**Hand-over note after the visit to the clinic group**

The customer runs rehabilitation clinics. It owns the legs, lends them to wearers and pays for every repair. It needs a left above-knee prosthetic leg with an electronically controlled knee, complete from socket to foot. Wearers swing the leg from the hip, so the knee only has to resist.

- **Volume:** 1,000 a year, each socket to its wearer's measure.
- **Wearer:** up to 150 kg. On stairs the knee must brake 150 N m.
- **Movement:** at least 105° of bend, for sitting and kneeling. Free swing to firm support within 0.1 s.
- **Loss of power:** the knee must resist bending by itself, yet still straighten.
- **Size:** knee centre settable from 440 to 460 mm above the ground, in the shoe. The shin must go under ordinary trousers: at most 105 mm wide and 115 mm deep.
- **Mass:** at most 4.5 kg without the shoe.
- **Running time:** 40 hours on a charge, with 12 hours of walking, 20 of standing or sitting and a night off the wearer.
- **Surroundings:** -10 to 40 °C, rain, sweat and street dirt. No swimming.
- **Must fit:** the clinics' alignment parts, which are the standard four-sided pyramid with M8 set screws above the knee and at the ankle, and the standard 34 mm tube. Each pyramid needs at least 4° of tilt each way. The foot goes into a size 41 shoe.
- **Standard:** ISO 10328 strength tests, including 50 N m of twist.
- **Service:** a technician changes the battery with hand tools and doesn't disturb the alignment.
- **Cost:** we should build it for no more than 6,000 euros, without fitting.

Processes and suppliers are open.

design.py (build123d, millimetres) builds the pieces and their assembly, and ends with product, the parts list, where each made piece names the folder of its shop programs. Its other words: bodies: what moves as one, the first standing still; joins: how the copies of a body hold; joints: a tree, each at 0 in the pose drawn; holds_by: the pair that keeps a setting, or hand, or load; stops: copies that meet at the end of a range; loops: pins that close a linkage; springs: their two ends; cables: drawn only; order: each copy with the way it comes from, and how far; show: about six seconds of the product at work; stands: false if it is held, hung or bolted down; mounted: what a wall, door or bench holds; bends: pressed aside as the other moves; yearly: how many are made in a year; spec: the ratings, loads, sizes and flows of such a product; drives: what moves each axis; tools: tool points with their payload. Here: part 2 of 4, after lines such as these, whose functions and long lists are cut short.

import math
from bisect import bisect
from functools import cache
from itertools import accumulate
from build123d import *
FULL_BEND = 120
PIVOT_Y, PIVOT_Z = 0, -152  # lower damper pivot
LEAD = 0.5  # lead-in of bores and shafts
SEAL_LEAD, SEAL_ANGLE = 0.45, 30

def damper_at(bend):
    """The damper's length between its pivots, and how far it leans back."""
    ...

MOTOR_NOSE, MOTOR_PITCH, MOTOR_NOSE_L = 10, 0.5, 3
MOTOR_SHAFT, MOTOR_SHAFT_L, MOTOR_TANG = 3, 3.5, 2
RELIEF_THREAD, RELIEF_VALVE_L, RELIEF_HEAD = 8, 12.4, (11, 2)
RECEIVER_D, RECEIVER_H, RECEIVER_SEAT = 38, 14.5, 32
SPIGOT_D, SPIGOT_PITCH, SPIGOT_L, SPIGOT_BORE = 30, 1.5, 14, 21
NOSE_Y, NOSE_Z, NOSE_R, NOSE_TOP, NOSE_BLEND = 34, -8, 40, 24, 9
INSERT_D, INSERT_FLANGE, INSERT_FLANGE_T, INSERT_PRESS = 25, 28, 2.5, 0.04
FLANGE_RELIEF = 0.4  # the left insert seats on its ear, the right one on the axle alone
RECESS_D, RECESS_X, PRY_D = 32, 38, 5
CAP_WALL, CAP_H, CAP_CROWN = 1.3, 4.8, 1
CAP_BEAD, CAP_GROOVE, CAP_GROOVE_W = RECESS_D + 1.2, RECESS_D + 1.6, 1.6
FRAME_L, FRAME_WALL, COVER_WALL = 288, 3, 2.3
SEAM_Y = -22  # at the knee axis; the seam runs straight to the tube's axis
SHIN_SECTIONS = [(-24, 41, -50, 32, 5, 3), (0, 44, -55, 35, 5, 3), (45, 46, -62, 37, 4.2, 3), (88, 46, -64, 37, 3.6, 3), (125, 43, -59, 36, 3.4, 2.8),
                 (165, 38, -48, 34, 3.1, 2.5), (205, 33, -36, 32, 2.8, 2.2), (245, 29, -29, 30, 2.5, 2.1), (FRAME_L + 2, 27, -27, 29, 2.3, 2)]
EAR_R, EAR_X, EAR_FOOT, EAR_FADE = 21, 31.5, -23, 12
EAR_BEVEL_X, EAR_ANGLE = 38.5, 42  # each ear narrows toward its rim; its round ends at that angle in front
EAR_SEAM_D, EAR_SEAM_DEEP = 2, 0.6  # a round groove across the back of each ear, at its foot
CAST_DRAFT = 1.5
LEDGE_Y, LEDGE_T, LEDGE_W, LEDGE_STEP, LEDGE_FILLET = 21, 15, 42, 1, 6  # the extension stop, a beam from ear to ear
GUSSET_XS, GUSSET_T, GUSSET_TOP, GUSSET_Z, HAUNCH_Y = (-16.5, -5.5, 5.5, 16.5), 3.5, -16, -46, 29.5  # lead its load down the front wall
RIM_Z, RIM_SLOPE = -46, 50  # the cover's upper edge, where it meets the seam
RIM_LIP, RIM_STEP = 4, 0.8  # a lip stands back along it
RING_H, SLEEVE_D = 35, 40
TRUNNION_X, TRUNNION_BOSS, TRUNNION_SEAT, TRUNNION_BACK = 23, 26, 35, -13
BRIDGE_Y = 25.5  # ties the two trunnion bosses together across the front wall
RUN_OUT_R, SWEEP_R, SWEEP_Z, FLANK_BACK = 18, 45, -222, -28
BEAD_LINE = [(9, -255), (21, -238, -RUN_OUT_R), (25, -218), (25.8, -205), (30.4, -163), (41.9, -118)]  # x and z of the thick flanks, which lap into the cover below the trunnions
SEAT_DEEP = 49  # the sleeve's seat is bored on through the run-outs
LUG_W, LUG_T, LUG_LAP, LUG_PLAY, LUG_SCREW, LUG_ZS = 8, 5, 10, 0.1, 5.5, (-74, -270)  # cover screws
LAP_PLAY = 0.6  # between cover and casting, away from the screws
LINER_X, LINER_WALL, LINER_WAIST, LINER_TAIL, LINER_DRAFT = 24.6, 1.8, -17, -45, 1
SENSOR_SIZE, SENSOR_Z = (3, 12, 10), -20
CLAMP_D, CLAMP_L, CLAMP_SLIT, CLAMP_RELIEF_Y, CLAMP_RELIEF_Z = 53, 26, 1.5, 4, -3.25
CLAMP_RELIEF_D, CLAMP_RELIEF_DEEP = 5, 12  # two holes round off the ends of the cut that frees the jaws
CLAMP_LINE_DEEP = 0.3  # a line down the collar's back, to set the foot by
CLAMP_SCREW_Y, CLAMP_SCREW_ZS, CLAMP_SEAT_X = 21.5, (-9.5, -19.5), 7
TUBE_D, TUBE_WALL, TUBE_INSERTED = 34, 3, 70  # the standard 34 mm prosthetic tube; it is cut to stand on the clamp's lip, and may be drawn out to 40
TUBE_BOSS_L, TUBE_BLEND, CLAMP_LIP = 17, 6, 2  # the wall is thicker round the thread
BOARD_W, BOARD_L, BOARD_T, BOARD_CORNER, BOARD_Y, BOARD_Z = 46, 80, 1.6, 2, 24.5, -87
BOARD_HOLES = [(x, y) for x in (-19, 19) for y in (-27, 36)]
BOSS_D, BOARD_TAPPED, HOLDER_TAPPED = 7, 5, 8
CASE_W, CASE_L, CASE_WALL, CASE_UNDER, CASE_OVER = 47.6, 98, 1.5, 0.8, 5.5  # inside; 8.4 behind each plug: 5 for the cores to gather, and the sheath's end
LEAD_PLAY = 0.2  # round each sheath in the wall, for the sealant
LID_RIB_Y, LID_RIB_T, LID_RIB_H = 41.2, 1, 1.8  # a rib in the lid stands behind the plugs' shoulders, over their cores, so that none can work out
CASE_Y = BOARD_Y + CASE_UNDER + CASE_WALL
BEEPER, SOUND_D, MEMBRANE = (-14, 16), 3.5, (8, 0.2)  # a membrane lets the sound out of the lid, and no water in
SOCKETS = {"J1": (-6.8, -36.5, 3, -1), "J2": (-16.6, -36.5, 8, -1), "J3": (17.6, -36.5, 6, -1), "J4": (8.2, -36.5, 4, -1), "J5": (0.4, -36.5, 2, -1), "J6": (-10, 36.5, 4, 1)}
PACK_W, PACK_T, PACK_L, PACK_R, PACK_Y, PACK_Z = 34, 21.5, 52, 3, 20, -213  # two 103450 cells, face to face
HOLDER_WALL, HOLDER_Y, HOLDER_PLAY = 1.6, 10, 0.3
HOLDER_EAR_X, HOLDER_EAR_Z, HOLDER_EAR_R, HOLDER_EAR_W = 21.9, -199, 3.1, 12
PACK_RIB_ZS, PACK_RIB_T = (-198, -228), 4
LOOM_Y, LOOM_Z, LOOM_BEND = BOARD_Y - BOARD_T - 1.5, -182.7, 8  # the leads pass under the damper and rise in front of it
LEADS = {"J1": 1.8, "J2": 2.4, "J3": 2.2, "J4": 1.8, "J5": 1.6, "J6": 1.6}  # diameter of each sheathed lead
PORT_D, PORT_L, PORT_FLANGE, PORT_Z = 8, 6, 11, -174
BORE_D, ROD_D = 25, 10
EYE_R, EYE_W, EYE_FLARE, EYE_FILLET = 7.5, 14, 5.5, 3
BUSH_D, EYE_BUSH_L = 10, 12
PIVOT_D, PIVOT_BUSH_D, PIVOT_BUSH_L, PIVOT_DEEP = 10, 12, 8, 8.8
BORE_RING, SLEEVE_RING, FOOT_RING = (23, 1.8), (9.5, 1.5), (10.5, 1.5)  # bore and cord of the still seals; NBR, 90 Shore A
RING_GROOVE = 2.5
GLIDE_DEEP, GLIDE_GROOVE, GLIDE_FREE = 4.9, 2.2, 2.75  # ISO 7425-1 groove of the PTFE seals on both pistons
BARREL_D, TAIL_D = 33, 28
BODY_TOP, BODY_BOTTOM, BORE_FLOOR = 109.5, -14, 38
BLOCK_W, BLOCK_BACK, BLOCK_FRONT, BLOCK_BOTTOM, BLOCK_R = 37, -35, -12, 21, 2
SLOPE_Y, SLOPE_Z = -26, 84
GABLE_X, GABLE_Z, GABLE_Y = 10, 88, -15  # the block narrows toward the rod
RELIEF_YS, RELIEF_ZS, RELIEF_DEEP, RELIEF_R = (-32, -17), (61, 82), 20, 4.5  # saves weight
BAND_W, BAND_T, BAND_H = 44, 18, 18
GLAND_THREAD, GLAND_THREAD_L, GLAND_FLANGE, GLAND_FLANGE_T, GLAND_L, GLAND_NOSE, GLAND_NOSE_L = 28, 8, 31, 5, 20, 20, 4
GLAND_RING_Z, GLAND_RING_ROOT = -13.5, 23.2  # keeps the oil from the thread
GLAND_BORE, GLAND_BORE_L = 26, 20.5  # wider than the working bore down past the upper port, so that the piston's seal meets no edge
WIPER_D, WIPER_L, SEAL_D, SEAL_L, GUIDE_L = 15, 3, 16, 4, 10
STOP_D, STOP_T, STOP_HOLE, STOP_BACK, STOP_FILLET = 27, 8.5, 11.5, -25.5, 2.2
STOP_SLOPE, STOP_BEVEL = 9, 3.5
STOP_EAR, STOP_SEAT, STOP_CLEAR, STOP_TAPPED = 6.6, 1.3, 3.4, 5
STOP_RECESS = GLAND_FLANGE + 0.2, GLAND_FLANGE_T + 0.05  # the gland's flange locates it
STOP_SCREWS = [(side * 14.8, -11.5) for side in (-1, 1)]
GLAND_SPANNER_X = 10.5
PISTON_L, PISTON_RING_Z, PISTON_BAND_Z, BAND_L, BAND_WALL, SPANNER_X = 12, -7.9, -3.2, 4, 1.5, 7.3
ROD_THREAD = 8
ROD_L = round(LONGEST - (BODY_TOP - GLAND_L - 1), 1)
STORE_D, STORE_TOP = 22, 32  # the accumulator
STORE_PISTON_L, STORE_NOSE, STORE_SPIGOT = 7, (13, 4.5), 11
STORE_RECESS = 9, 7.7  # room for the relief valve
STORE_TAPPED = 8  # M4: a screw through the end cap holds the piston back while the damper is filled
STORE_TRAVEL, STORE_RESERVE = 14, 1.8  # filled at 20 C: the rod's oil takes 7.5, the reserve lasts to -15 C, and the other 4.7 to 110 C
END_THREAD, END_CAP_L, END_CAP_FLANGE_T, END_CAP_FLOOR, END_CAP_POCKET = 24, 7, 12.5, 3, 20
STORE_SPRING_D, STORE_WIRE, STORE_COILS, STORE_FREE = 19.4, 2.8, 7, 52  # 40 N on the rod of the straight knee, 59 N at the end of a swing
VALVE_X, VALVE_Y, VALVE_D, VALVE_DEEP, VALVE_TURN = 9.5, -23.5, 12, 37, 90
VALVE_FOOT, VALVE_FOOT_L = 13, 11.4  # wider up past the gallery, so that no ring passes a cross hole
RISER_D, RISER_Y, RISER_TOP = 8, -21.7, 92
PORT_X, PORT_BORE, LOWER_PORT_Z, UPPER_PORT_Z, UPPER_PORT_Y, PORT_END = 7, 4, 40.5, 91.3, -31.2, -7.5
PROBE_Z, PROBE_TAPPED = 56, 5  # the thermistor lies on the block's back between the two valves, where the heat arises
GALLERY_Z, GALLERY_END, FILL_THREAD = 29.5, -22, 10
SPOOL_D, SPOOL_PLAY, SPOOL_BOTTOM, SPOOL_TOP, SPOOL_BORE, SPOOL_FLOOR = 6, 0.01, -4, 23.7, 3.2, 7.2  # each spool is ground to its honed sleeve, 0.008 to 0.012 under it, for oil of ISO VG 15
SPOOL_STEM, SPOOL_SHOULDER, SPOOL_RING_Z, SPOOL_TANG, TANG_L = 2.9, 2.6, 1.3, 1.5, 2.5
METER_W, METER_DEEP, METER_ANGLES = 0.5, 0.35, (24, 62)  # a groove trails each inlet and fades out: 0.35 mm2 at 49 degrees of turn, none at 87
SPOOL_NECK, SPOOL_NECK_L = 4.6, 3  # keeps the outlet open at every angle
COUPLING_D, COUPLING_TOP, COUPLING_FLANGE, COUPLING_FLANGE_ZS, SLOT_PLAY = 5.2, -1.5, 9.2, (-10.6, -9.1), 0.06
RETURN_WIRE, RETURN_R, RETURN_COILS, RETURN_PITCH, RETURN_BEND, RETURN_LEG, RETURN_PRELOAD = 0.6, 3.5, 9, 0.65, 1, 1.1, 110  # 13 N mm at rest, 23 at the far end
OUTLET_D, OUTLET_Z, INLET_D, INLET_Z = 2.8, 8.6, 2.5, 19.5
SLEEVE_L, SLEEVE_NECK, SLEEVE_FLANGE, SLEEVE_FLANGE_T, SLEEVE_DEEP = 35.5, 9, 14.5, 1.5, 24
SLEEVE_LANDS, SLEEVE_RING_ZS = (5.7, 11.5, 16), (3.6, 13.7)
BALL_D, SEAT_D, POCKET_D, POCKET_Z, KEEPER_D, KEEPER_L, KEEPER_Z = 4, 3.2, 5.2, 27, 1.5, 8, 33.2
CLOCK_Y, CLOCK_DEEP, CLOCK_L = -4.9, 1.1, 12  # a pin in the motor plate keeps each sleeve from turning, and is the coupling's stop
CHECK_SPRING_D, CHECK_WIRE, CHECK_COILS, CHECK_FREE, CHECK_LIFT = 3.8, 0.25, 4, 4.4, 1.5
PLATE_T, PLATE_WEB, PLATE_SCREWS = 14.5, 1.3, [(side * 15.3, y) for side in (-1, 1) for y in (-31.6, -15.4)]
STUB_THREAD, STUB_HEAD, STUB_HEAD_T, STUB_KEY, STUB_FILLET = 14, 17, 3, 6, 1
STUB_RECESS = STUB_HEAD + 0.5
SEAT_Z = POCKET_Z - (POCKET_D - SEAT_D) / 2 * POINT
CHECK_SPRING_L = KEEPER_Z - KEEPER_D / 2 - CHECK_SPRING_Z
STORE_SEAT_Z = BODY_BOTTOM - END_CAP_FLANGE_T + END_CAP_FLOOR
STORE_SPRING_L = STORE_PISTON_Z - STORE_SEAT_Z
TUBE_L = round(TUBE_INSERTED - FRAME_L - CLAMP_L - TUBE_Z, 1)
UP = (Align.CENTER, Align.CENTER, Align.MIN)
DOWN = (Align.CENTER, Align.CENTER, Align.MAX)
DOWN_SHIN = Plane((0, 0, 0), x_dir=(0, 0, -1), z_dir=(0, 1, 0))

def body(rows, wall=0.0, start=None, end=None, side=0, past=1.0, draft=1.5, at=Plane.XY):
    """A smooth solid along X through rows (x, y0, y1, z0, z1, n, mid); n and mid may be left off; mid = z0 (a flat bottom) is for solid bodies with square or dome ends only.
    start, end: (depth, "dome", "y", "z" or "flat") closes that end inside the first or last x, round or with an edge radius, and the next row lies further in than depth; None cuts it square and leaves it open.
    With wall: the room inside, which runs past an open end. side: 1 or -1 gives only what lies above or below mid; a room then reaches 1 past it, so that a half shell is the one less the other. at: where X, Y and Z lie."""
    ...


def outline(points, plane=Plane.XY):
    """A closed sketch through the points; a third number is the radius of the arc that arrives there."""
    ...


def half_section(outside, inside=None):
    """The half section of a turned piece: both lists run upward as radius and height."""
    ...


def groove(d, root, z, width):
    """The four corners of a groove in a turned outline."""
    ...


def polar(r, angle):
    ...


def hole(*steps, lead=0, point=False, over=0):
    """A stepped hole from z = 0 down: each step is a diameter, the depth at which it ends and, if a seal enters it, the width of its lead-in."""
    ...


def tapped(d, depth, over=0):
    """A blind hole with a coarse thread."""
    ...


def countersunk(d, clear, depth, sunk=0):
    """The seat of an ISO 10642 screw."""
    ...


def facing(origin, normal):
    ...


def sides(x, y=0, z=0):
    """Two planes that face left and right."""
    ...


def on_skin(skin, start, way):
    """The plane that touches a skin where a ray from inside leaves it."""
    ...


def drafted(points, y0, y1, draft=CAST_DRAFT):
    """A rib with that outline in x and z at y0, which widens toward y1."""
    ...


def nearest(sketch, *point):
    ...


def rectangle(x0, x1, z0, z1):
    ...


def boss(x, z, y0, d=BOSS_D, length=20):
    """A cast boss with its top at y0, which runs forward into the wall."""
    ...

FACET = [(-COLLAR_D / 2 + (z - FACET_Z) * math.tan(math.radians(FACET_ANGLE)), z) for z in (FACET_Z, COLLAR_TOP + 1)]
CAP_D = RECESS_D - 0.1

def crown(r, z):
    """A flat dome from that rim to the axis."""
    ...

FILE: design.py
CAP_BARB_Z = CAP_GROOVE_W - 0.45  # the barb's back slopes, so that the cap can be prised out
CAP_OUTSIDE = [(CAP_D / 2 - 0.1, 0), (CAP_BEAD / 2, CAP_BARB_Z - 0.3), (CAP_BEAD / 2, CAP_BARB_Z), (CAP_D / 2, CAP_BARB_Z + 0.45), (CAP_D / 2 - 0.1, CAP_H - 0.8), (CAP_D / 2 - 0.9, CAP_H, -0.85), crown(CAP_D / 2 - 0.9, CAP_H)[1]]
CAP_INSIDE = [(CAP_D / 2 - CAP_WALL, 0), *crown(CAP_D / 2 - CAP_WALL - 0.1, CAP_H - CAP_WALL)]


def make_side_cap():
    with BuildPart() as cap:
        revolve(half_section(CAP_OUTSIDE, CAP_INSIDE), Axis.Z)
    return cap.part


# ================================================================ shin frame and its covers
def seam_y(z):
    return SEAM_Y * (1 + z / FRAME_L)


SHIN_ROWS = [(depth, -half, half, back, front, (n_front, n_back), seam_y(-depth)) for depth, half, back, front, n_front, n_back in SHIN_SECTIONS]
EAR_SLOPE = math.tan(math.radians(CAST_DRAFT))
EAR_TANGENT = polar(EAR_R, EAR_ANGLE)
EAR_LINE = [(-EAR_R, 0), (0, EAR_R, EAR_R), (*EAR_TANGENT, EAR_R), (44, -16.8)]
BOARD_BOSSES = [(x, BOARD_Z + y) for x, y in BOARD_HOLES]


@cache
def shin_skin(wall=0, side=0):
    return body(SHIN_ROWS, wall, side=side, draft=CAST_DRAFT, at=DOWN_SHIN)


@cache
def above_ears():
    with BuildPart() as waste:
        extrude(outline([(-40, -8), (seam_y(-8), -8), *EAR_LINE, (60, -16.8), (60, 40), (-40, 40)], Plane.YZ), amount=60, both=True)
    return waste.part


@cache
def between_ears(corner=LEDGE_FILLET):
    """The way of the head, over the ledge of the extension stop."""
    floor = NOSE_Z - LEDGE_STEP - (LEDGE_Y - SEAM_Y + 4) * EAR_SLOPE
    way = drafted(rectangle(-EAR_X, EAR_X, floor, 45), SEAM_Y - 4, 50, -CAST_DRAFT)
    way = way.fillet(corner, [way.edges().sort_by_distance((side * EAR_X, 0, floor))[0] for side in (-1, 1)])
    return way.cut(drafted(rectangle(-LEDGE_W / 2, LEDGE_W / 2, floor - 2, NOSE_Z + 0.5), LEDGE_Y, 55))


def ear_face_x(y):
    return EAR_X - (y - SEAM_Y + 4) * EAR_SLOPE


@cache
def cover_screws():
    return [on_skin(shin_skin(), (0, seam_y(z) - LUG_SCREW, z), (side, 0, 0)) for z in LUG_ZS for side in (-1, 1)]


@cache
def port_plane():
    return on_skin(shin_skin(), (0, 0, PORT_Z), (0, 1, 0))


def trunnion_plan(x0, x1):
    return rectangle(x0, x1, PIVOT_Z - TRUNNION_BOSS / 2, PIVOT_Z + TRUNNION_BOSS / 2)


def gusset(x0, x1, y):
    """A rib under the ledge, which begins at y and runs out in the front wall."""
    slope = facing((0, y, GUSSET_TOP), (0, GUSSET_TOP - GUSSET_Z, SHIN_SECTIONS[2][3] - FRAME_WALL + 1 - y))
    return drafted(rectangle(x0, x1, GUSSET_Z, GUSSET_TOP + 1), LEDGE_Y - 1, 45).split(slope)


def flank(side, stations, front):
    points = [(side * x, z, *(side * r for r in radius)) for x, z, *radius in (*stations, (60, stations[-1][1]), (60, stations[0][1]))]
    sweep_end = FLANK_BACK - 1, SWEEP_Z - math.sqrt(SWEEP_R**2 - (SWEEP_R + FLANK_BACK - 1 - TRUNNION_BACK) ** 2)
    with BuildPart() as rib:
        extrude(outline(points, Plane.XZ.offset(-FLANK_BACK)), amount=front - FLANK_BACK, dir=(-side * EAR_SLOPE, 1, EAR_SLOPE))  # the slant is its draft
        extrude(outline([(TRUNNION_BACK, 0), (TRUNNION_BACK, SWEEP_Z), (*sweep_end, SWEEP_R), (sweep_end[0], 0)], Plane.YZ), amount=70, both=True, mode=Mode.SUBTRACT)
    return rib.part.solid()


def frame_ribs():
    """What is cast onto the inside of the wall, in front of the seam."""
    ribs = [drafted(rectangle(-40, 40, NOSE_Z - LEDGE_T, 30), LEDGE_Y, 45), *(boss(x, z, CASE_Y) for x, z in BOARD_BOSSES)]
    ribs += [gusset(-LEDGE_W / 2, LEDGE_W / 2, HAUNCH_Y), *(gusset(x - GUSSET_T / 2, x + GUSSET_T / 2, LEDGE_Y + 1) for x in GUSSET_XS)]
    ribs.append(drafted(trunnion_plan(-40, 40), BRIDGE_Y, 40))
    ribs += [drafted(rectangle(-12, 12, z - PACK_RIB_T / 2, z + PACK_RIB_T / 2), PACK_Y, 36) for z in PACK_RIB_ZS]
    for side in (-1, 1):
        pad = [(EAR_X, 40), (EAR_X, EAR_FOOT), (47, EAR_FOOT - EAR_FADE), (60, EAR_FOOT - EAR_FADE), (60, 40)]
        ribs.append(drafted([(side * x, z) for x, z in pad], SEAM_Y - 4, 50))
        ribs.append(drafted(trunnion_plan(side * TRUNNION_X, side * 50), TRUNNION_BACK, 40))
        ribs.append(flank(side, BEAD_LINE, 36))
        ribs.append(drafted(rectangle(side * (HOLDER_EAR_X - 3.5), side * 40, HOLDER_EAR_Z - 4, HOLDER_EAR_Z + 4), HOLDER_Y, 36))
    return ribs


def inside_cover(play):
    return body([(*row[:6], row[6] + 1) for row in SHIN_ROWS], COVER_WALL + play, draft=CAST_DRAFT, at=DOWN_SHIN)


@cache
def frame_laps():
    """What reaches across the seam into the cover: the ring for the tube clamp, the backs of the flanks and trunnion bosses, and four screw lugs."""
    laps, lugs = [drafted(rectangle(-40, 40, -FRAME_L - 6, RING_H - FRAME_L), -36, 36)], []
    laps += [drafted(trunnion_plan(side * TRUNNION_X, side * 50), TRUNNION_BACK, 0) for side in (-1, 1)]
    laps += [flank(side, BEAD_LINE[:-1], 0) for side in (-1, 1)]
    for screw in cover_screws():
        x, z = screw.origin.X, screw.origin.Z
        lugs.append(drafted(rectangle(x - math.copysign(COVER_WALL + LUG_T, x), 1.5 * x, z - LUG_W / 2, z + LUG_W / 2), seam_y(z) - LUG_LAP, 40))
    return [*inside_cover(LAP_PLAY).intersect(laps[0].fuse(*laps[1:])).solids(), *inside_cover(LUG_PLAY).intersect(Compound(lugs)).solids()]


@cache
def frame_room():
    return shin_skin(FRAME_WALL, 1).cut(*frame_ribs()).solids().sort_by(SortBy.VOLUME)[-1]


def ring_core():
    """The cast hole of the tube clamp's sleeve."""
    return Solid.make_cone(SLEEVE_D / 2 - 0.7, SLEEVE_D / 2 - 2.2, SEAT_DEEP + 3, Plane.XY.offset(-FRAME_L - 7))


@cache
def frame_casting():
    with BuildPart() as casting:
        add(shin_skin(0, 1))
        add([above_ears(), between_ears()], mode=Mode.SUBTRACT)
        add(frame_room(), mode=Mode.SUBTRACT)
        add(frame_laps())
        add(ring_core(), mode=Mode.SUBTRACT)
    return casting.part


def ear_bevel():
    """The bevel round the right ear, with the cutter's run-out at both ends."""
    r, x, high = EAR_R + 1, EAR_BEVEL_X - 1, 8
    start = Plane((0, 0, 0), x_dir=(0, *polar(1, EAR_ANGLE)), z_dir=(0, *polar(1, EAR_ANGLE - 90)))
    with BuildPart() as bevel:
        revolve(outline([(r, x), (r + high, x + high), (r - high, x + high)], start), Axis.X, 180 - EAR_ANGLE)
        with Locations(*[facing((x, *polar(r, angle)), (1, 0, 0)) for angle in (EAR_ANGLE, 180)]):
            Cone(0, high - 0.01, high - 0.01, align=UP)
    return bevel.part


def make_frame():
    with BuildPart() as machined:
        add([ear_bevel(), ear_bevel().mirror(Plane.YZ)])
        with Locations(facing((0, 0, -FRAME_L), (0, 0, -1))):
            Box(100, 100, 10, align=UP)
            add(hole((SLEEVE_D, SEAT_DEEP), lead=LEAD))
        with Locations((0, LEDGE_Y + 10, NOSE_Z)):
            Box(LEDGE_W + 3, 30, 2, align=UP)
        with Locations((0, seam_y(EAR_FOOT) + EAR_SEAM_DEEP - EAR_SEAM_D / 2, EAR_FOOT)):
            Cylinder(EAR_SEAM_D / 2, 100, rotation=(0, 90, 0))
        with Locations(*sides(RECESS_X)):
            Cylinder(RECESS_D / 2, 10, align=UP)
            Cylinder(CAP_GROOVE / 2, CAP_GROOVE_W, align=UP)
            add(hole((INSERT_D, 9), lead=LEAD))
        with Locations(sides(RECESS_X - FLANGE_RELIEF)[1]):
            add(hole((INSERT_D, 1), lead=LEAD))
            Cylinder(INSERT_FLANGE / 2 + 0.25, 1, align=UP)
        with Locations(*sides(RECESS_X, 0, -RECESS_D / 2 - 0.5)):  # lets a blade under the side cap
            Cylinder(PRY_D / 2, 10, align=UP)
        with Locations(*sides(TRUNNION_SEAT, PIVOT_Y, PIVOT_Z)):
            Cylinder(STUB_RECESS / 2, 10, align=UP)
            Cylinder(STUB_THREAD / 2, 16, align=DOWN)
        with Locations(*[facing((x, CASE_Y, z), (0, -1, 0)) for x, z in BOARD_BOSSES]):
            add(tapped(2.5, BOARD_TAPPED))
        with Locations(*[facing((side * HOLDER_EAR_X, HOLDER_Y, HOLDER_EAR_Z), (0, -1, 0)) for side in (-1, 1)]):
            add(tapped(3, HOLDER_TAPPED))
        with Locations(*cover_screws()):
            Cylinder(1.5, COVER_WALL + LUG_T + 2, align=DOWN)
        with Locations(port_plane()):
            add(hole((PORT_D + 0.1, FRAME_WALL + 2), over=1))
    with BuildPart() as frame:
        add(frame_casting())
        add(machined.part, mode=Mode.SUBTRACT)
    return frame.part


def rim_z(y):
    return RIM_Z + (y - seam_y(RIM_Z)) * math.tan(math.radians(RIM_SLOPE))


@cache
def past_cover():
    """What lies over the cover's rim and under its lower end."""
    with BuildPart() as waste:
        extrude(outline([(-80, rim_z(-80)), (-10, rim_z(-10)), (-10, 40), (-80, 40)], Plane.YZ), amount=60, both=True)
        extrude(outline([(-40, -FRAME_L + 1.2), (10, -FRAME_L - 0.1), (10, -FRAME_L - 10), (-40, -FRAME_L - 10)], Plane.YZ), amount=60, both=True)
    return waste.part


@cache
def cover_outside():
    with BuildPart() as step:
        extrude(outline([(-80, rim_z(-80) - RIM_LIP), (-10, rim_z(-10) - RIM_LIP), (-10, 40), (-80, 40)], Plane.YZ), amount=60, both=True)
        add(shin_skin(RIM_STEP, -1), mode=Mode.SUBTRACT)
    return shin_skin(0, -1).cut(past_cover()).cut(step.part)


def make_calf_cover():
    with BuildPart() as cover:
        add(cover_outside())
        add(shin_skin(COVER_WALL, -1), mode=Mode.SUBTRACT)
        with Locations(*cover_screws()):
            add(countersunk(3, 3.4, COVER_WALL + 1), mode=Mode.SUBTRACT)
    return cover.part


def ear_liner_plan():
    """The liner in y and z: the ear's round, and a tail that follows the cover's rim."""
    with BuildSketch() as plan:
        add(outline([(LINER_WAIST, 0), (EAR_R - 2, 0), (EAR_R - 2, -30), (-24, rim_z(LINER_TAIL) - 2), (LINER_TAIL, rim_z(LINER_TAIL) - 2), (LINER_TAIL, rim_z(LINER_TAIL) + 2), (LINER_WAIST, rim_z(LINER_WAIST) + 2)]))
        fillet(nearest(plan, LINER_WAIST, RIM_Z), 20)
        Circle(EAR_R)
    return plan.sketch


def liner_back():
    return Plane((ear_face_x(0) - 0.05, 0, 0), z_dir=(1, EAR_SLOPE, 0))


@cache
def ear_liner_parts():
    """The right liner's body, and the hollow that opens toward the ear."""
    plan = ear_liner_plan()
    with BuildPart() as whole:
        extrude(Plane.YZ.offset(LINER_X) * plan, amount=10, dir=(1, 0, 0), taper=-LINER_DRAFT)
        split(bisect_by=liner_back(), keep=Keep.BOTTOM)
    with BuildPart() as hollow:
        with BuildSketch(Plane.YZ.offset(LINER_X + LINER_WALL)):
            offset(plan, -LINER_WALL, kind=Kind.INTERSECTION)
            add(outline(rectangle(-13, 2 * EAR_R, -85, SENSOR_Z + 3)))  # open below and in front, for the sensor's lead
        extrude(amount=10, taper=-LINER_DRAFT)
        with Locations(Plane.YZ.offset(LINER_X)):
            Cone(INSERT_D / 2 + LINER_WALL + 0.5, INSERT_D / 2 + LINER_WALL + 0.2, 12, align=UP, mode=Mode.SUBTRACT)
    return whole.part, hollow.part


def liner_eye():
    return Solid.make_cone(INSERT_D / 2 + 0.15, INSERT_D / 2 + 0.35, 12, Plane.YZ.offset(LINER_X - 1))


def make_ear_liner(side):
    whole, hollow = ear_liner_parts()
    with BuildPart() as liner:
        add(whole)
        add(hollow, mode=Mode.SUBTRACT)
        add(liner_eye(), mode=Mode.SUBTRACT)
        if side < 0:
            mirror(about=Plane.YZ, mode=Mode.REPLACE)
    return liner.part


def make_left_liner():
    return make_ear_liner(-1)


def make_right_liner():
    return make_ear_liner(1)


CLAMP_SLEEVE, CLAMP_BORE = SLEEVE_D - 0.15, TUBE_D + 0.05
CLAMP_NECK, CLAMP_STOP = SLEEVE_D - 2, TUBE_INSERTED - CLAMP_L
CLAMP_OUTSIDE = [(CLAMP_D / 2 - 2, -CLAMP_L), (CLAMP_D / 2, 2 - CLAMP_L), (CLAMP_D / 2, 0), (CLAMP_SLEEVE / 2, 0), (CLAMP_SLEEVE / 2, RING_H - 1), (CLAMP_NECK / 2, RING_H),
                 (CLAMP_NECK / 2, CLAMP_STOP + CLAMP_LIP - LEAD), (CLAMP_NECK / 2 - LEAD, CLAMP_STOP + CLAMP_LIP)]
CLAMP_INSIDE = [(CLAMP_BORE / 2 + 1, -CLAMP_L), (CLAMP_BORE / 2, 1 - CLAMP_L), (CLAMP_BORE / 2, CLAMP_STOP), (TUBE_D / 2 - TUBE_WALL + 0.5, CLAMP_STOP), (TUBE_D / 2 - TUBE_WALL + 0.5, CLAMP_STOP + CLAMP_LIP)]
CLAMP_SCREWS = [facing((CLAMP_SEAT_X, CLAMP_SCREW_Y, z), (1, 0, 0)) for z in CLAMP_SCREW_ZS]
CLAMP_RELIEFS = sides(CLAMP_D / 2, CLAMP_RELIEF_Y, CLAMP_RELIEF_Z + (CLAMP_SLIT - CLAMP_RELIEF_D) / 2)


def make_tube_clamp():
    with BuildPart() as clamp:
        revolve(half_section(CLAMP_OUTSIDE, CLAMP_INSIDE), Axis.Z)
        with Locations(*CLAMP_RELIEFS):
            add(hole((CLAMP_RELIEF_D, CLAMP_RELIEF_DEEP)), mode=Mode.SUBTRACT)
        with Locations((0, CLAMP_RELIEF_Y, CLAMP_RELIEF_Z)):
            Box(2 * CLAMP_D, CLAMP_D, CLAMP_SLIT, align=(Align.CENTER, Align.MIN, Align.CENTER), mode=Mode.SUBTRACT)
        with Locations((0, 0, CLAMP_RELIEF_Z)):
            Box(CLAMP_SLIT, CLAMP_D, CLAMP_L, align=(Align.CENTER, Align.MIN, Align.MAX), mode=Mode.SUBTRACT)
        with Locations((0, -CLAMP_D / 2, 0)):
            Box(CLAMP_SLIT, 2 * CLAMP_LINE_DEEP, CLAMP_L, align=DOWN, mode=Mode.SUBTRACT)
        with Locations(*CLAMP_SCREWS):
            Cylinder(4.5, CLAMP_D, align=UP, mode=Mode.SUBTRACT)
            add(hole((5.5, CLAMP_SEAT_X), (5, CLAMP_D)), mode=Mode.SUBTRACT)
    return clamp.part


TUBE_TAPPED, TUBE_RELIEF = SPIGOT_L + 1.5, 2.5
TUBE_SHANK = TUBE_D - 0.03
TUBE_BLEND_L = math.sqrt(TUBE_BLEND**2 - (TUBE_BLEND - (RECEIVER_D - TUBE_SHANK) / 2) ** 2)
TUBE_OUTSIDE = [(RECEIVER_D / 2, 0), (RECEIVER_D / 2, TUBE_BOSS_L), (TUBE_SHANK / 2, TUBE_BOSS_L + TUBE_BLEND_L, TUBE_BLEND), (TUBE_SHANK / 2, TUBE_L - LEAD), (TUBE_SHANK / 2 - LEAD, TUBE_L)]


def make_tube():
    with BuildPart() as tube:
        revolve(half_section(TUBE_OUTSIDE), Axis.Z)
        with Locations(facing((0, 0, 0), (0, 0, -1))):
            add(hole((SPIGOT_D, TUBE_TAPPED), (SPIGOT_D - SPIGOT_PITCH, TUBE_TAPPED + TUBE_RELIEF), (TUBE_D - 2 * TUBE_WALL, TUBE_L + 1)), mode=Mode.SUBTRACT)
        with Locations((0, 0, TUBE_L)):  # lead-in for the load sensor
            add(hole((TUBE_D - 2 * TUBE_WALL, 1), lead=LEAD), mode=Mode.SUBTRACT)
    return tube.part


# ================================================================ damper
GLAND_TAPPED, END_TAPPED, FILL_TAPPED = GLAND_THREAD_L + 1, END_CAP_L + 1, 8.5
PLATE_TAPPED = 6.5
CHAMBER_FLOOR = BORE_FLOOR - 0.6
VALVES = [(side * VALVE_X, VALVE_Y) for side in (-1, 1)]  # flexion on the left, extension on the right
PROBE_SEAT = Plane((0, BLOCK_BACK, PROBE_Z), x_dir=(1, 0, 0), z_dir=(0, -1, 0))


def cylinder_plan():
    with BuildSketch() as plan:
        with BuildLine():
            CenterArc((0, 0), BARREL_D / 2, 10, 160)
            left, right = edges()[0].vertices().sort_by(Axis.X)
            Polyline(tuple(left)[:2], (-BLOCK_W / 2, BLOCK_FRONT), (-BLOCK_W / 2, BLOCK_BACK), (BLOCK_W / 2, BLOCK_BACK), (BLOCK_W / 2, BLOCK_FRONT), tuple(right)[:2])
        make_face()
        fillet(plan.vertices().group_by(Axis.Y)[0], BLOCK_R)
    return plan.sketch


def band_plan():
    """The band that carries the two trunnion bushes."""
    angle = math.radians(72)
    x, y = TAIL_D / 2 * math.cos(angle), TAIL_D / 2 * math.sin(angle)
    w, t = BAND_W / 2, BAND_T / 2
    return outline([(w, -t), (w, t), (x, y), (-x, y, -TAIL_D / 2), (-w, t), (-w, -t), (-x, -y), (x, -y, -TAIL_D / 2)])


def relief_plan():
    with BuildSketch() as plan:
        add(outline(rectangle(*RELIEF_YS, *RELIEF_ZS)))
        fillet(plan.vertices(), RELIEF_R)
    return plan.sketch

def make_cylinder():
    with BuildPart() as cylinder:
        extrude(Plane.XY.offset(BLOCK_BOTTOM) * cylinder_plan(), amount=BODY_TOP - BLOCK_BOTTOM, dir=(0, 0, 1))
        extrude(Plane.XY.offset(-BAND_H / 2) * band_plan(), amount=BLOCK_BOTTOM + BAND_H / 2, dir=(0, 0, 1))
        with Locations(*sides(BLOCK_W / 2 - 2, 0, BAND_H / 2)):
            Box(2 * BAND_T, BLOCK_BOTTOM - BAND_H / 2, 10, align=(Align.CENTER, Align.MIN, Align.MIN), mode=Mode.SUBTRACT)
        with Locations((0, 0, BODY_BOTTOM)):
            Cylinder(TAIL_D / 2, -BODY_BOTTOM - BAND_H / 2, align=UP)
        extrude(outline([(SLOPE_Y, BODY_TOP), (BLOCK_BACK, SLOPE_Z), (BLOCK_BACK, BODY_TOP)], Plane.YZ), amount=BLOCK_W, both=True, mode=Mode.SUBTRACT)
        for side in (-1, 1):
            extrude(outline([(side * GABLE_X, BODY_TOP), (side * BLOCK_W / 2, GABLE_Z), (side * BLOCK_W / 2, BODY_TOP)], Plane.XZ.offset(-GABLE_Y)), amount=-BLOCK_BACK, dir=(0, -1, 0), mode=Mode.SUBTRACT)
        extrude(Plane.YZ.offset(-BLOCK_W / 2) * relief_plan(), amount=RELIEF_DEEP, dir=(1, 0, 0), mode=Mode.SUBTRACT)
        with Locations((0, 0, BODY_TOP)):  # gland thread and working bore
            add(hole((GLAND_THREAD, GLAND_TAPPED), (GLAND_THREAD - 1, GLAND_TAPPED + 1.6), (GLAND_BORE, GLAND_BORE_L, SEAL_LEAD), (BORE_D, BODY_TOP - BORE_FLOOR, SEAL_LEAD),
                     (BORE_D - 0.5, BODY_TOP - CHAMBER_FLOOR), (RELIEF_THREAD, BODY_TOP - STORE_TOP + 1)), mode=Mode.SUBTRACT)
        with Locations(*[(x, y, BODY_TOP) for x, y in STOP_SCREWS]):
            add(tapped(3, STOP_TAPPED), mode=Mode.SUBTRACT)
        with Locations(facing((0, 0, BODY_BOTTOM), (0, 0, -1))):  # accumulator
            add(hole((END_THREAD, END_TAPPED), (END_THREAD - 1, END_TAPPED + 1.6), (STORE_D, STORE_TOP - BODY_BOTTOM - 0.6, SEAL_LEAD), (STORE_D - 0.5, STORE_TOP - BODY_BOTTOM)), mode=Mode.SUBTRACT)
        with Locations(*[facing((x, y, BLOCK_BOTTOM), (0, 0, -1)) for x, y in VALVES]):
            add(hole((SLEEVE_FLANGE + 0.5, SLEEVE_FLANGE_T), (VALVE_FOOT, VALVE_FOOT_L, SEAL_LEAD), (VALVE_D, VALVE_DEEP - 0.6, SEAL_LEAD), (VALVE_D - 0.3, VALVE_DEEP)), mode=Mode.SUBTRACT)
        with Locations(facing((VALVE_X, RISER_Y, BLOCK_BOTTOM + VALVE_DEEP - 0.1), (0, 0, -1))):  # riser to the upper chamber
            add(hole((RISER_D, RISER_TOP - BLOCK_BOTTOM - VALVE_DEEP + 0.1), point=True), mode=Mode.SUBTRACT)
        with Locations(facing((-PORT_X, BLOCK_BACK, LOWER_PORT_Z), (0, -1, 0))):
            add(hole((PORT_BORE, PORT_END - BLOCK_BACK), point=True), mode=Mode.SUBTRACT)
        with Locations(facing((PORT_X, UPPER_PORT_Y, UPPER_PORT_Z), (0, -1, 0))):
            Cylinder(3, 10, align=UP, mode=Mode.SUBTRACT)
            add(hole((PORT_BORE, PORT_END - UPPER_PORT_Y), point=True), mode=Mode.SUBTRACT)
        with Locations(facing((0, BLOCK_BACK, GALLERY_Z), (0, -1, 0))):  # the gallery opens into both valve bores and the accumulator
            add(hole((FILL_THREAD, FILL_TAPPED), (FILL_THREAD - 1, GALLERY_END - BLOCK_BACK), (PORT_BORE, -BLOCK_BACK - 8), point=True), mode=Mode.SUBTRACT)
        with Locations(*[facing((x, y, BLOCK_BOTTOM), (0, 0, -1)) for x, y in PLATE_SCREWS]):
            add(tapped(3, PLATE_TAPPED), mode=Mode.SUBTRACT)
        with Locations(PROBE_SEAT):
            add(tapped(3, PROBE_TAPPED), mode=Mode.SUBTRACT)
        with Locations(*sides(BAND_W / 2)):
            add(hole((PIVOT_BUSH_D, PIVOT_BUSH_L + 0.2), (PIVOT_BUSH_D - 0.2, PIVOT_DEEP), lead=LEAD), mode=Mode.SUBTRACT)
    return cylinder.part


ROD_SHANK = ROD_D - 0.03
EYE_BLANK = ROD_SHANK + 2 * EYE_FLARE
EYE_NECK = -BUSH_D / 2 - EYE_FLARE
ROD_END = -ROD_L - PISTON_L + 0.5
ROD_OUTSIDE = [(ROD_THREAD / 2 - 0.7, ROD_END), (ROD_THREAD / 2, ROD_END + 0.7), *groove(ROD_THREAD, ROD_THREAD - 1.4, -ROD_L - 1, 2)[:3], (ROD_SHANK / 2 - 0.3, -ROD_L), (ROD_SHANK / 2, 1 - ROD_L),
               (ROD_SHANK / 2, EYE_NECK), (EYE_BLANK / 2, -BUSH_D / 2, EYE_FLARE), (EYE_BLANK / 2, EYE_R + 0.5)]


def eye_side():
    """The eye and the top of the rod, in y and z."""
    with BuildSketch() as side:
        Circle(EYE_R)
        Rectangle(ROD_D + 0.1, ROD_L + 20, align=(Align.CENTER, Align.MAX))
        fillet(side.vertices().filter_by(lambda v: -EYE_R < v.Y < -1), EYE_FILLET)
    return side.sketch


def make_rod():
    with BuildPart() as rod:
        revolve(half_section(ROD_OUTSIDE), Axis.Z)
        extrude(Plane.YZ * eye_side(), amount=EYE_W / 2, both=True, mode=Mode.INTERSECT)
        with Locations(*sides(EYE_W / 2)):
            add(hole((BUSH_D, EYE_W), lead=0.3), mode=Mode.SUBTRACT)
    return rod.part


PISTON_D = BORE_D - 0.2
PISTON_OUTSIDE = [(PISTON_D / 2 - 0.3, -PISTON_L), (PISTON_D / 2, 0.3 - PISTON_L), *groove(PISTON_D, BORE_D - GLIDE_DEEP, PISTON_RING_Z, GLIDE_GROOVE),
                  *groove(PISTON_D, BORE_D - 2 * BAND_WALL - 0.04, PISTON_BAND_Z, BAND_L + 0.15), (PISTON_D / 2, -0.3), (PISTON_D / 2 - 0.3, 0)]
SPANNER_D, SPANNER_DEEP = 3, 3


def make_piston():
    with BuildPart() as piston:
        revolve(half_section(PISTON_OUTSIDE, [(ROD_THREAD / 2, -PISTON_L), (ROD_THREAD / 2, 0)]), Axis.Z)
        with Locations(*[facing((side * SPANNER_X, 0, -PISTON_L), (0, 0, -1)) for side in (-1, 1)]):
            add(hole((SPANNER_D, SPANNER_DEEP), point=True), mode=Mode.SUBTRACT)
    return piston.part


GLAND_LAND = GLAND_BORE - 0.06
GLAND_SEAL_Z = GUIDE_L + SEAL_L + 0.5 - GLAND_L
GLAND_OUTSIDE = [(GLAND_NOSE / 2, -GLAND_L), (GLAND_NOSE / 2, GLAND_NOSE_L - GLAND_L), (GLAND_LAND / 2 - 0.3, GLAND_NOSE_L - GLAND_L), (GLAND_LAND / 2, GLAND_NOSE_L - GLAND_L + 0.6),
                 *groove(GLAND_LAND, GLAND_RING_ROOT, GLAND_RING_Z, RING_GROOVE), (GLAND_LAND / 2, -GLAND_THREAD_L), (GLAND_THREAD / 2 - 0.7, -GLAND_THREAD_L), (GLAND_THREAD / 2, 0.7 - GLAND_THREAD_L),
                 *groove(GLAND_THREAD, GLAND_THREAD - 1.4, -1, 2)[:3], (GLAND_FLANGE / 2, 0), (GLAND_FLANGE / 2, GLAND_FLANGE_T - 2), (STOP_D / 2, GLAND_FLANGE_T)]
GLAND_INSIDE = [(SEAL_D / 2 + 0.3, -GLAND_L), (SEAL_D / 2, 0.6 - GLAND_L), (SEAL_D / 2, GLAND_SEAL_Z), (ROD_D / 2 + 0.1, GLAND_SEAL_Z), (ROD_D / 2 + 0.1, GLAND_FLANGE_T - WIPER_L),
                (WIPER_D / 2, GLAND_FLANGE_T - WIPER_L), (WIPER_D / 2, GLAND_FLANGE_T)]


def make_gland():  # a pin spanner tightens it by the two holes in its top
    with BuildPart() as gland:
        revolve(half_section(GLAND_OUTSIDE, GLAND_INSIDE), Axis.Z)
        with Locations(*[(side * GLAND_SPANNER_X, 0, GLAND_FLANGE_T) for side in (-1, 1)]):
            add(hole((SPANNER_D, SPANNER_DEEP), point=True), mode=Mode.SUBTRACT)
    return gland.part


FACET_LANDING = (Pos(0, PIVOT_Y, PIVOT_Z) * Rot(damper_at(FULL_BEND)[1], 0, 0)).inverse() * Rot(FULL_BEND, 0, 0) * Pos(0, *FACET[0])


def stop_face(y):
    """The height of the stop's sloping face."""
    return FACET_LANDING.position.Z - BODY_TOP + (y - FACET_LANDING.position.Y) * math.tan(math.radians(STOP_SLOPE))


STOP_RIDGE = STOP_BACK + STOP_BEVEL, stop_face(STOP_BACK + STOP_BEVEL)  # the bevel behind it clears a tilted receiver
STOP_ROOF = [(STOP_BACK - 1, STOP_RIDGE[1] - STOP_BEVEL - 1), STOP_RIDGE, (0, stop_face(0))]


def stop_plan(ears=False):
    """The pad and its forked lid from above."""
    x, y = STOP_SCREWS[1]
    with BuildSketch() as plan:
        Circle(STOP_D / 2)
        with Locations((0, STOP_BACK / 2)):
            RectangleRounded(2 * GABLE_X, -STOP_BACK, BLOCK_R)
        if ears:
            with Locations((0, y)):
                SlotCenterToCenter(2 * x, STOP_EAR)
        fillet(plan.vertices().filter_by(lambda v: abs(v.X) < x - 1 and y - STOP_EAR < v.Y < -1), STOP_FILLET)
        with Locations((0, STOP_D / 2)):
            SlotCenterToCenter(STOP_D, STOP_HOLE, rotation=90, mode=Mode.SUBTRACT)
        fillet(plan.vertices().group_by(Axis.Y)[-1], 1)
    return plan.sketch


def make_flexion_stop():  # a solid wedge on the valve block, with a forked lid that keeps the wiper in; it slides on from behind
    with BuildPart() as stop:
        extrude(stop_plan(), amount=STOP_T)
        extrude(stop_plan(ears=True), amount=STOP_SEAT)
        extrude(outline([*STOP_ROOF, (STOP_ROOF[0][0], STOP_ROOF[-1][1])], Plane.YZ), amount=STOP_D, both=True, mode=Mode.SUBTRACT)
        Cylinder(STOP_RECESS[0] / 2, STOP_RECESS[1], align=UP, mode=Mode.SUBTRACT)
        with Locations(*STOP_SCREWS):
            Cylinder(STOP_CLEAR / 2, STOP_SEAT, align=UP, mode=Mode.SUBTRACT)
    return stop.part


STORE_LAND = STORE_D - 0.1
STORE_SPIGOT_L = STORE_TOP - STORE_NOSE[1] - STORE_PISTON_L - STORE_TRAVEL - STORE_SEAT_Z
STORE_OUTSIDE = [(STORE_SPIGOT / 2 - LEAD, -STORE_SPIGOT_L), (STORE_SPIGOT / 2, LEAD - STORE_SPIGOT_L), (STORE_SPIGOT / 2, 0), (STORE_LAND / 2, 0), *groove(STORE_LAND, STORE_D - GLIDE_DEEP, STORE_PISTON_L / 2, GLIDE_GROOVE),
                 (STORE_LAND / 2, STORE_PISTON_L - LEAD), (STORE_LAND / 2 - LEAD, STORE_PISTON_L), (STORE_NOSE[0] / 2, STORE_PISTON_L), (STORE_NOSE[0] / 2, STORE_PISTON_L + STORE_NOSE[1])]


def make_accumulator_piston():
    with BuildPart() as piston:
        revolve(half_section(STORE_OUTSIDE), Axis.Z)
        with Locations((0, 0, STORE_PISTON_L + STORE_NOSE[1])):
            add(hole(STORE_RECESS), mode=Mode.SUBTRACT)
        with Locations(facing((0, 0, -STORE_SPIGOT_L), (0, 0, -1))):
            add(tapped(4, STORE_TAPPED), mode=Mode.SUBTRACT)
    return piston.part


END_CAP_KEY = 6
END_CAP_OUTSIDE = [(TAIL_D / 2 - LEAD, -END_CAP_FLANGE_T), (TAIL_D / 2 - LEAD, 0), *groove(END_THREAD, END_THREAD - 1.4, 1, 2)[1:], (END_THREAD / 2, END_CAP_L - 0.7), (END_THREAD / 2 - 0.7, END_CAP_L)]


def make_end_cap():  # the key's hexagon also vents the spring's room
    with BuildPart() as cap:
        revolve(half_section(END_CAP_OUTSIDE), Axis.Z)
        with Locations((0, 0, END_CAP_L)):
            add(hole((END_CAP_POCKET, END_CAP_L + END_CAP_FLANGE_T - END_CAP_FLOOR)), mode=Mode.SUBTRACT)
        with BuildSketch():
            RegularPolygon(END_CAP_KEY / 2, 6, major_radius=False)
        extrude(amount=-END_CAP_FLANGE_T, mode=Mode.SUBTRACT)
    return cap.part


SLEEVE_LAND, SLEEVE_FOOT = VALVE_D - 0.05, VALVE_FOOT - 0.05
SLEEVE_OUTSIDE = [(SLEEVE_FLANGE / 2, 0), (SLEEVE_FLANGE / 2, SLEEVE_FLANGE_T), (SLEEVE_FOOT / 2, SLEEVE_FLANGE_T), *groove(SLEEVE_FOOT, FOOT_RING[0], SLEEVE_RING_ZS[0], 2),
                  (SLEEVE_FOOT / 2, SLEEVE_LANDS[0]), *groove(SLEEVE_LAND, SLEEVE_NECK, sum(SLEEVE_LANDS[:2]) / 2, SLEEVE_LANDS[1] - SLEEVE_LANDS[0])[1:], *groove(SLEEVE_LAND, SLEEVE_RING[0], SLEEVE_RING_ZS[1], 2),
                  (SLEEVE_LAND / 2, SLEEVE_LANDS[2] - 0.3), (SLEEVE_NECK / 2, SLEEVE_LANDS[2] + 1.2), (SLEEVE_NECK / 2, SLEEVE_L - LEAD), (SLEEVE_NECK / 2 - LEAD, SLEEVE_L)]
SLEEVE_INSIDE = [(SPOOL_D / 2 + LEAD, 0), (SPOOL_D / 2, LEAD), (SPOOL_D / 2, SLEEVE_DEEP), (SEAT_D / 2, SLEEVE_DEEP), (SEAT_D / 2, SEAT_Z), (POCKET_D / 2, POCKET_Z), (POCKET_D / 2, SLEEVE_L)]


def make_valve_sleeve():
    with BuildPart() as sleeve:
        revolve(half_section(SLEEVE_OUTSIDE, SLEEVE_INSIDE), Axis.Z)
        for d, z, turn in ((OUTLET_D, OUTLET_Z, (90, 0, 0)), (OUTLET_D, OUTLET_Z, (0, 90, 0)), (INLET_D, INLET_Z, (0, 90, 0)), (KEEPER_D, KEEPER_Z, (0, 90, 0))):
            with Locations((0, 0, z)):
                Cylinder(d / 2, VALVE_D, rotation=turn, mode=Mode.SUBTRACT)
        with Locations(facing((0, CLOCK_Y, 0), (0, 0, -1))):
            add(hole((KEEPER_D + 0.1, CLOCK_DEEP), point=True), mode=Mode.SUBTRACT)
    return sleeve.part


SPOOL_LAND = SPOOL_D - SPOOL_PLAY
SPOOL_OUTSIDE = [(SPOOL_STEM / 2 - 0.3, SPOOL_BOTTOM), (SPOOL_STEM / 2, SPOOL_BOTTOM + LEAD), (SPOOL_STEM / 2, SPOOL_SHOULDER), (SPOOL_LAND / 2, SPOOL_SHOULDER),
                 *groove(SPOOL_LAND, SPOOL_NECK, OUTLET_Z, SPOOL_NECK_L), (SPOOL_LAND / 2, SPOOL_TOP - 0.3), (SPOOL_LAND / 2 - 0.3, SPOOL_TOP)]
SPOOL_HOME = -VALVE_TURN / 2  # the coupling stands so far off its middle when the ports are open
COUPLING_FLAT = CLOCK_Y * math.cos(math.radians(SPOOL_HOME)) + KEEPER_D / 2
COUPLING_OUTSIDE = [*((COUPLING_FLANGE / 2, z) for z in COUPLING_FLANGE_ZS), (COUPLING_D / 2, COUPLING_FLANGE_ZS[1]), (COUPLING_D / 2, COUPLING_TOP - 0.3), (COUPLING_D / 2 - 0.3, COUPLING_TOP)]
MOTOR_TIP = MOTOR_NOSE_L + MOTOR_SHAFT_L - PLATE_T


def meter_floor(angle):
    """The floor of a metering groove, so many degrees behind its port."""
    return polar(SPOOL_LAND / 2 - METER_DEEP * (METER_ANGLES[1] - angle) / (METER_ANGLES[1] - METER_ANGLES[0]), -angle)


def meter_arc():
    """It begins inside the port, and runs out of the spool."""
    start, end = METER_ANGLES[0] - 4, METER_ANGLES[1] + 14
    return Edge.make_three_point_arc(*(meter_floor(angle) for angle in (start, (start + end) / 2, end)))


def meter_plan():
    floor = meter_arc()
    with BuildSketch() as plan:
        with BuildLine():
            add(floor)
            Polyline(floor @ 1, (floor @ 1) * 2, (SPOOL_D, 0), floor @ 0)
        make_face()
    return plan.sketch


def make_valve_spool():  # two opposed ports balance the pressure; only the stem's section feels the accumulator, with 8 N at most, which the gearhead's ball bearings take
    with BuildPart() as spool:
        revolve(half_section(SPOOL_OUTSIDE), Axis.Z)
        with Locations((0, 0, SPOOL_TOP)):
            add(hole((SPOOL_BORE, SPOOL_TOP - SPOOL_FLOOR), point=True), mode=Mode.SUBTRACT)
        with Locations((0, 0, OUTLET_Z), (0, 0, INLET_Z)):
            Cylinder(INLET_D / 2, 2 * SPOOL_D, rotation=(0, 90, 0), mode=Mode.SUBTRACT)
        with BuildSketch(Plane.XY.offset(INLET_Z)):
            with PolarLocations(0, 2):
                add(meter_plan())
        extrude(amount=METER_W / 2, both=True, mode=Mode.SUBTRACT)
        with BuildSketch(Plane.XY.offset(SPOOL_BOTTOM)):
            with PolarLocations(SPOOL_TANG / 2 + 1, 2, SPOOL_HOME):
                Rectangle(2, SPOOL_D)
        extrude(amount=TANG_L, mode=Mode.SUBTRACT)
    return spool.part


def make_valve_coupling():  # floats between two tangs at right angles, and so passes torque alone; the flange's flat meets the stop pin when open and when shut
    with BuildPart() as coupling:
        revolve(half_section(COUPLING_OUTSIDE), Axis.Z)
        with Locations((0, 0, SPOOL_BOTTOM)):
            Box(SPOOL_TANG + SLOT_PLAY, COUPLING_FLANGE, 2 * TANG_L, align=UP, mode=Mode.SUBTRACT)
        with Locations((0, 0, MOTOR_TIP)):
            Box(2 * COUPLING_FLANGE, MOTOR_TANG + SLOT_PLAY, 2 * TANG_L, align=DOWN, mode=Mode.SUBTRACT)
        with Locations((0, COUPLING_FLAT, COUPLING_TOP)):
            Box(COUPLING_FLANGE, COUPLING_FLANGE, PLATE_T, align=(Align.CENTER, Align.MAX, Align.MAX), mode=Mode.SUBTRACT)
    return coupling.part


RETURN_LEG_R, RETURN_LEG_ANGLE = math.hypot(RETURN_R, RETURN_BEND), math.degrees(math.atan2(RETURN_BEND, RETURN_R))
RETURN_START = 90 - RETURN_LEG_ANGLE
RETURN_END = -SPOOL_HOME + math.degrees(math.asin((MOTOR_TANG + SLOT_PLAY - RETURN_WIRE) / 2 / RETURN_LEG_R)) + RETURN_LEG_ANGLE
RETURN_TURN = 360 * RETURN_COILS + RETURN_START - RETURN_END
RETURN_ZS = [-PLATE_WEB - RETURN_BEND - RETURN_PITCH * turn / 360 for turn in (0, RETURN_TURN)]


def return_tips(side):
    """The tip of the leg in the motor plate, and of that in the coupling's slot."""
    ends = ((RETURN_START + RETURN_LEG_ANGLE, RETURN_ZS[0], 1), (RETURN_END - RETURN_LEG_ANGLE, RETURN_ZS[1], -1))
    return [Vector(*polar(RETURN_LEG_R, 90 + side * (angle - 90)), z + up * (RETURN_BEND + RETURN_LEG)) for angle, z, up in ends]


def make_return_spring(side):
    with BuildPart() as spring:
        with Locations((0, 0, RETURN_ZS[1] - RETURN_WIRE / 2)):
            add(ring(2 * RETURN_R - RETURN_WIRE - 0.04, 2 * RETURN_R + RETURN_WIRE + 0.04, RETURN_ZS[0] - RETURN_ZS[1] + RETURN_WIRE + 0.02))
        for tip, angle, z in zip(return_tips(side), (RETURN_START, RETURN_END), RETURN_ZS):
            root = Vector(*polar(RETURN_R, 90 + side * (angle - 90)), z)
            with BuildLine() as leg:
                FilletPolyline(root + (root - Vector(tip.X, tip.Y, z)) * 0.1, (tip.X, tip.Y, z), tip, radius=RETURN_BEND)
            with BuildSketch(facing(tip, (0, 0, 1))):
                Circle(RETURN_WIRE / 2)
            sweep(path=leg.wire())
    return spring.part


def make_flexion_spring():  # shuts the flexion valve whenever its motor lets go, and keeps the gearhead's play on one side
    return make_return_spring(1)


def make_extension_spring():  # opens the extension valve likewise
    return make_return_spring(-1)


CLOCK_PINS = [(x, y + CLOCK_Y) for x, y in VALVES]


def motor_plate_plan():
    with BuildSketch() as plan:
        with Locations((0, (BLOCK_BACK + BLOCK_FRONT) / 2)):
            RectangleRounded(BLOCK_W, BLOCK_FRONT - BLOCK_BACK, BLOCK_R)
        add(offset(band_plan(), 0.5, mode=Mode.PRIVATE), mode=Mode.SUBTRACT)
    return plan.sketch


MOTOR_TAPPED = MOTOR_NOSE_L + 1


def make_motor_plate():  # its web keeps the spools' rings in; the motors' noses close its two pockets
    with BuildPart() as plate:
        extrude(motor_plate_plan(), amount=PLATE_T, dir=(0, 0, -1))
        with Locations(*[facing((x, y, -PLATE_T), (0, 0, -1)) for x, y in VALVES]):
            add(hole((MOTOR_NOSE, MOTOR_TAPPED), (MOTOR_NOSE - MOTOR_PITCH, PLATE_T - PLATE_WEB), (SPOOL_STEM + 0.3, PLATE_T + 1)), mode=Mode.SUBTRACT)
        with Locations(*[(x, y + RETURN_LEG_R) for x, y in VALVES]):
            add(hole((RETURN_WIRE + 0.1, PLATE_WEB + 1)), mode=Mode.SUBTRACT)
        with Locations(*PLATE_SCREWS):
            add(hole((3.4, PLATE_T + 1)), mode=Mode.SUBTRACT)
        with Locations(*CLOCK_PINS):
            add(hole((KEEPER_D, CLOCK_L - 1), point=True), mode=Mode.SUBTRACT)
    return plate.part


STUB_JOURNAL = PIVOT_D - 0.03
STUB_STEP = BAND_W / 2 + 0.1 + STUB_FILLET - TRUNNION_SEAT
STUB_END = BAND_W / 2 - PIVOT_DEEP + 0.1 - TRUNNION_SEAT  # the two tips locate the damper sideways
STUB_OUTSIDE = [(STUB_JOURNAL / 2 - LEAD, STUB_END), (STUB_JOURNAL / 2, STUB_END + LEAD), (STUB_JOURNAL / 2, STUB_STEP - STUB_FILLET), (STUB_JOURNAL / 2 + STUB_FILLET, STUB_STEP, STUB_FILLET),
                (STUB_THREAD / 2 - 0.7, STUB_STEP), (STUB_THREAD / 2, STUB_STEP + 0.7),
                *groove(STUB_THREAD, STUB_THREAD - 1.4, -1, 2)[:3], (STUB_HEAD / 2, 0), (STUB_HEAD / 2, STUB_HEAD_T - LEAD), (STUB_HEAD / 2 - LEAD, STUB_HEAD_T)]
STUB_KEY_DEEP, STUB_PILOT = 5, (6.1, 6.5)


def make_stub_shaft():
    with BuildPart() as stub:
        revolve(half_section(STUB_OUTSIDE), Axis.Z)
        with BuildSketch(Plane.XY.offset(STUB_HEAD_T)):
            RegularPolygon(STUB_KEY / 2, 6, major_radius=False)
        extrude(amount=-STUB_KEY_DEEP, mode=Mode.SUBTRACT)
        with Locations((0, 0, STUB_HEAD_T)):
            add(hole(STUB_PILOT, point=True), mode=Mode.SUBTRACT)
    return stub.part


def ring(inner, outer, length):
    with BuildPart() as part:
        Cylinder(outer / 2, length, align=UP)
        Cylinder(inner / 2, length, align=UP, mode=Mode.SUBTRACT)
    return part.part


def make_accumulator_spring():
    return ring(STORE_SPRING_D - 2 * STORE_WIRE, STORE_SPRING_D, STORE_SPRING_L)


def make_check_spring():
    return ring(CHECK_SPRING_D - 2 * CHECK_WIRE, CHECK_SPRING_D, CHECK_SPRING_L)


# ================================================================ electronics
def make_board():
    with BuildPart() as board:
        with BuildSketch():
            RectangleRounded(BOARD_W, BOARD_L, BOARD_CORNER)
            with Locations(*BOARD_HOLES):
                Circle(1.35, mode=Mode.SUBTRACT)
        extrude(amount=BOARD_T)
    return board.part


CASE_SPLIT = BOARD_Y - LOOM_Y  # case and lid meet in the plane of the leads


def case_shapes(way, deep):
    """Half of the board's housing, standing on the split and reaching that way, and its hollow."""
    shapes = []
    for wall in (CASE_WALL, 0):
        with BuildPart() as shape:
            with BuildSketch(Plane.XY.offset(CASE_SPLIT)):
                RectangleRounded(CASE_W + 2 * wall, CASE_L + 2 * wall, BOARD_CORNER + wall)
            extrude(amount=way * (deep + wall), taper=CAST_DRAFT)
        shapes.append(shape.part)
    return shapes


def lead_ways():
    length = CASE_L / 2 + CASE_WALL - LID_RIB_Y + 1
    return [Solid.make_cylinder((LEADS[name] + LEAD_PLAY) / 2, length, facing((x, mouth * (LID_RIB_Y - 0.5), CASE_SPLIT), (0, mouth, 0))) for name, (x, _, _, mouth) in SOCKETS.items()]


def make_board_case():  # bedded on the frame's bosses in sealant, which closes its screw holes
    whole, hollow = case_shapes(-1, CASE_SPLIT + CASE_UNDER)
    with BuildPart() as case:
        add(whole)
        add([hollow, *lead_ways()], mode=Mode.SUBTRACT)
        with Locations(*BOARD_HOLES):
            Cylinder(2.5, CASE_UNDER, align=DOWN)
            Cylinder(1.4, 2 * CASE_SPLIT, mode=Mode.SUBTRACT)
    return case.part


def make_board_lid():  # two rails locate it; a bead of sealant joins it to the case, and seals round the six leads
    whole, hollow = case_shapes(1, CASE_OVER - CASE_SPLIT)
    with BuildPart() as lid:
        add(whole)
        add(hollow, mode=Mode.SUBTRACT)
        with BuildSketch(Plane.XY.offset(CASE_OVER - LID_RIB_H)):
            with GridLocations(1, 2 * LID_RIB_Y + LID_RIB_T, 1, 2):
                Rectangle(CASE_W, LID_RIB_T)
        extrude(amount=LID_RIB_H, taper=-CAST_DRAFT)
        add(lead_ways(), mode=Mode.SUBTRACT)
        with Locations(*[(side * (CASE_W / 2 - 0.6), 0, CASE_SPLIT) for side in (-1, 1)]):
            Box(1, CASE_L - 2 * BOARD_CORNER + 1, 1, align=DOWN)
        with BuildSketch(Plane.XY.offset(CASE_SPLIT)):
            with GridLocations(CASE_W - 0.6, 1, 2, 1):
                Rectangle(1.6, CASE_L - 2 * BOARD_CORNER + 1)
        extrude(amount=CASE_OVER - CASE_SPLIT, taper=-CAST_DRAFT)
        with Locations((*BEEPER, CASE_OVER)):
            Cylinder(SOUND_D / 2, CASE_WALL, align=UP, mode=Mode.SUBTRACT)
    return lid.part


HOLDER_FLOOR = HOLDER_Y - (PACK_Y - PACK_T)
HOLDER_SCREWS = [(side * HOLDER_EAR_X, HOLDER_EAR_Z - PACK_Z) for side in (-1, 1)]


def holder_shapes():
    """The battery holder's body and its hollow; z points to the rear from the frame's bosses."""
    wide, long = PACK_W + 2 * HOLDER_PLAY, PACK_L + 2 * HOLDER_PLAY
    with BuildPart() as whole:
        with BuildSketch():
            RectangleRounded(wide + 2 * HOLDER_WALL, long + 2 * HOLDER_WALL, 1 + HOLDER_WALL)
        extrude(amount=HOLDER_FLOOR + HOLDER_WALL, taper=CAST_DRAFT)
        with BuildSketch():
            with Locations((0, HOLDER_EAR_Z - PACK_Z)):
                RectangleRounded(2 * (HOLDER_EAR_X + HOLDER_EAR_R), HOLDER_EAR_W, HOLDER_EAR_R + 1)
        extrude(amount=HOLDER_WALL)
    with BuildPart() as hollow:
        with BuildSketch():
            RectangleRounded(wide, long, 1)
        extrude(amount=HOLDER_FLOOR, taper=CAST_DRAFT)
    return whole.part, hollow.part
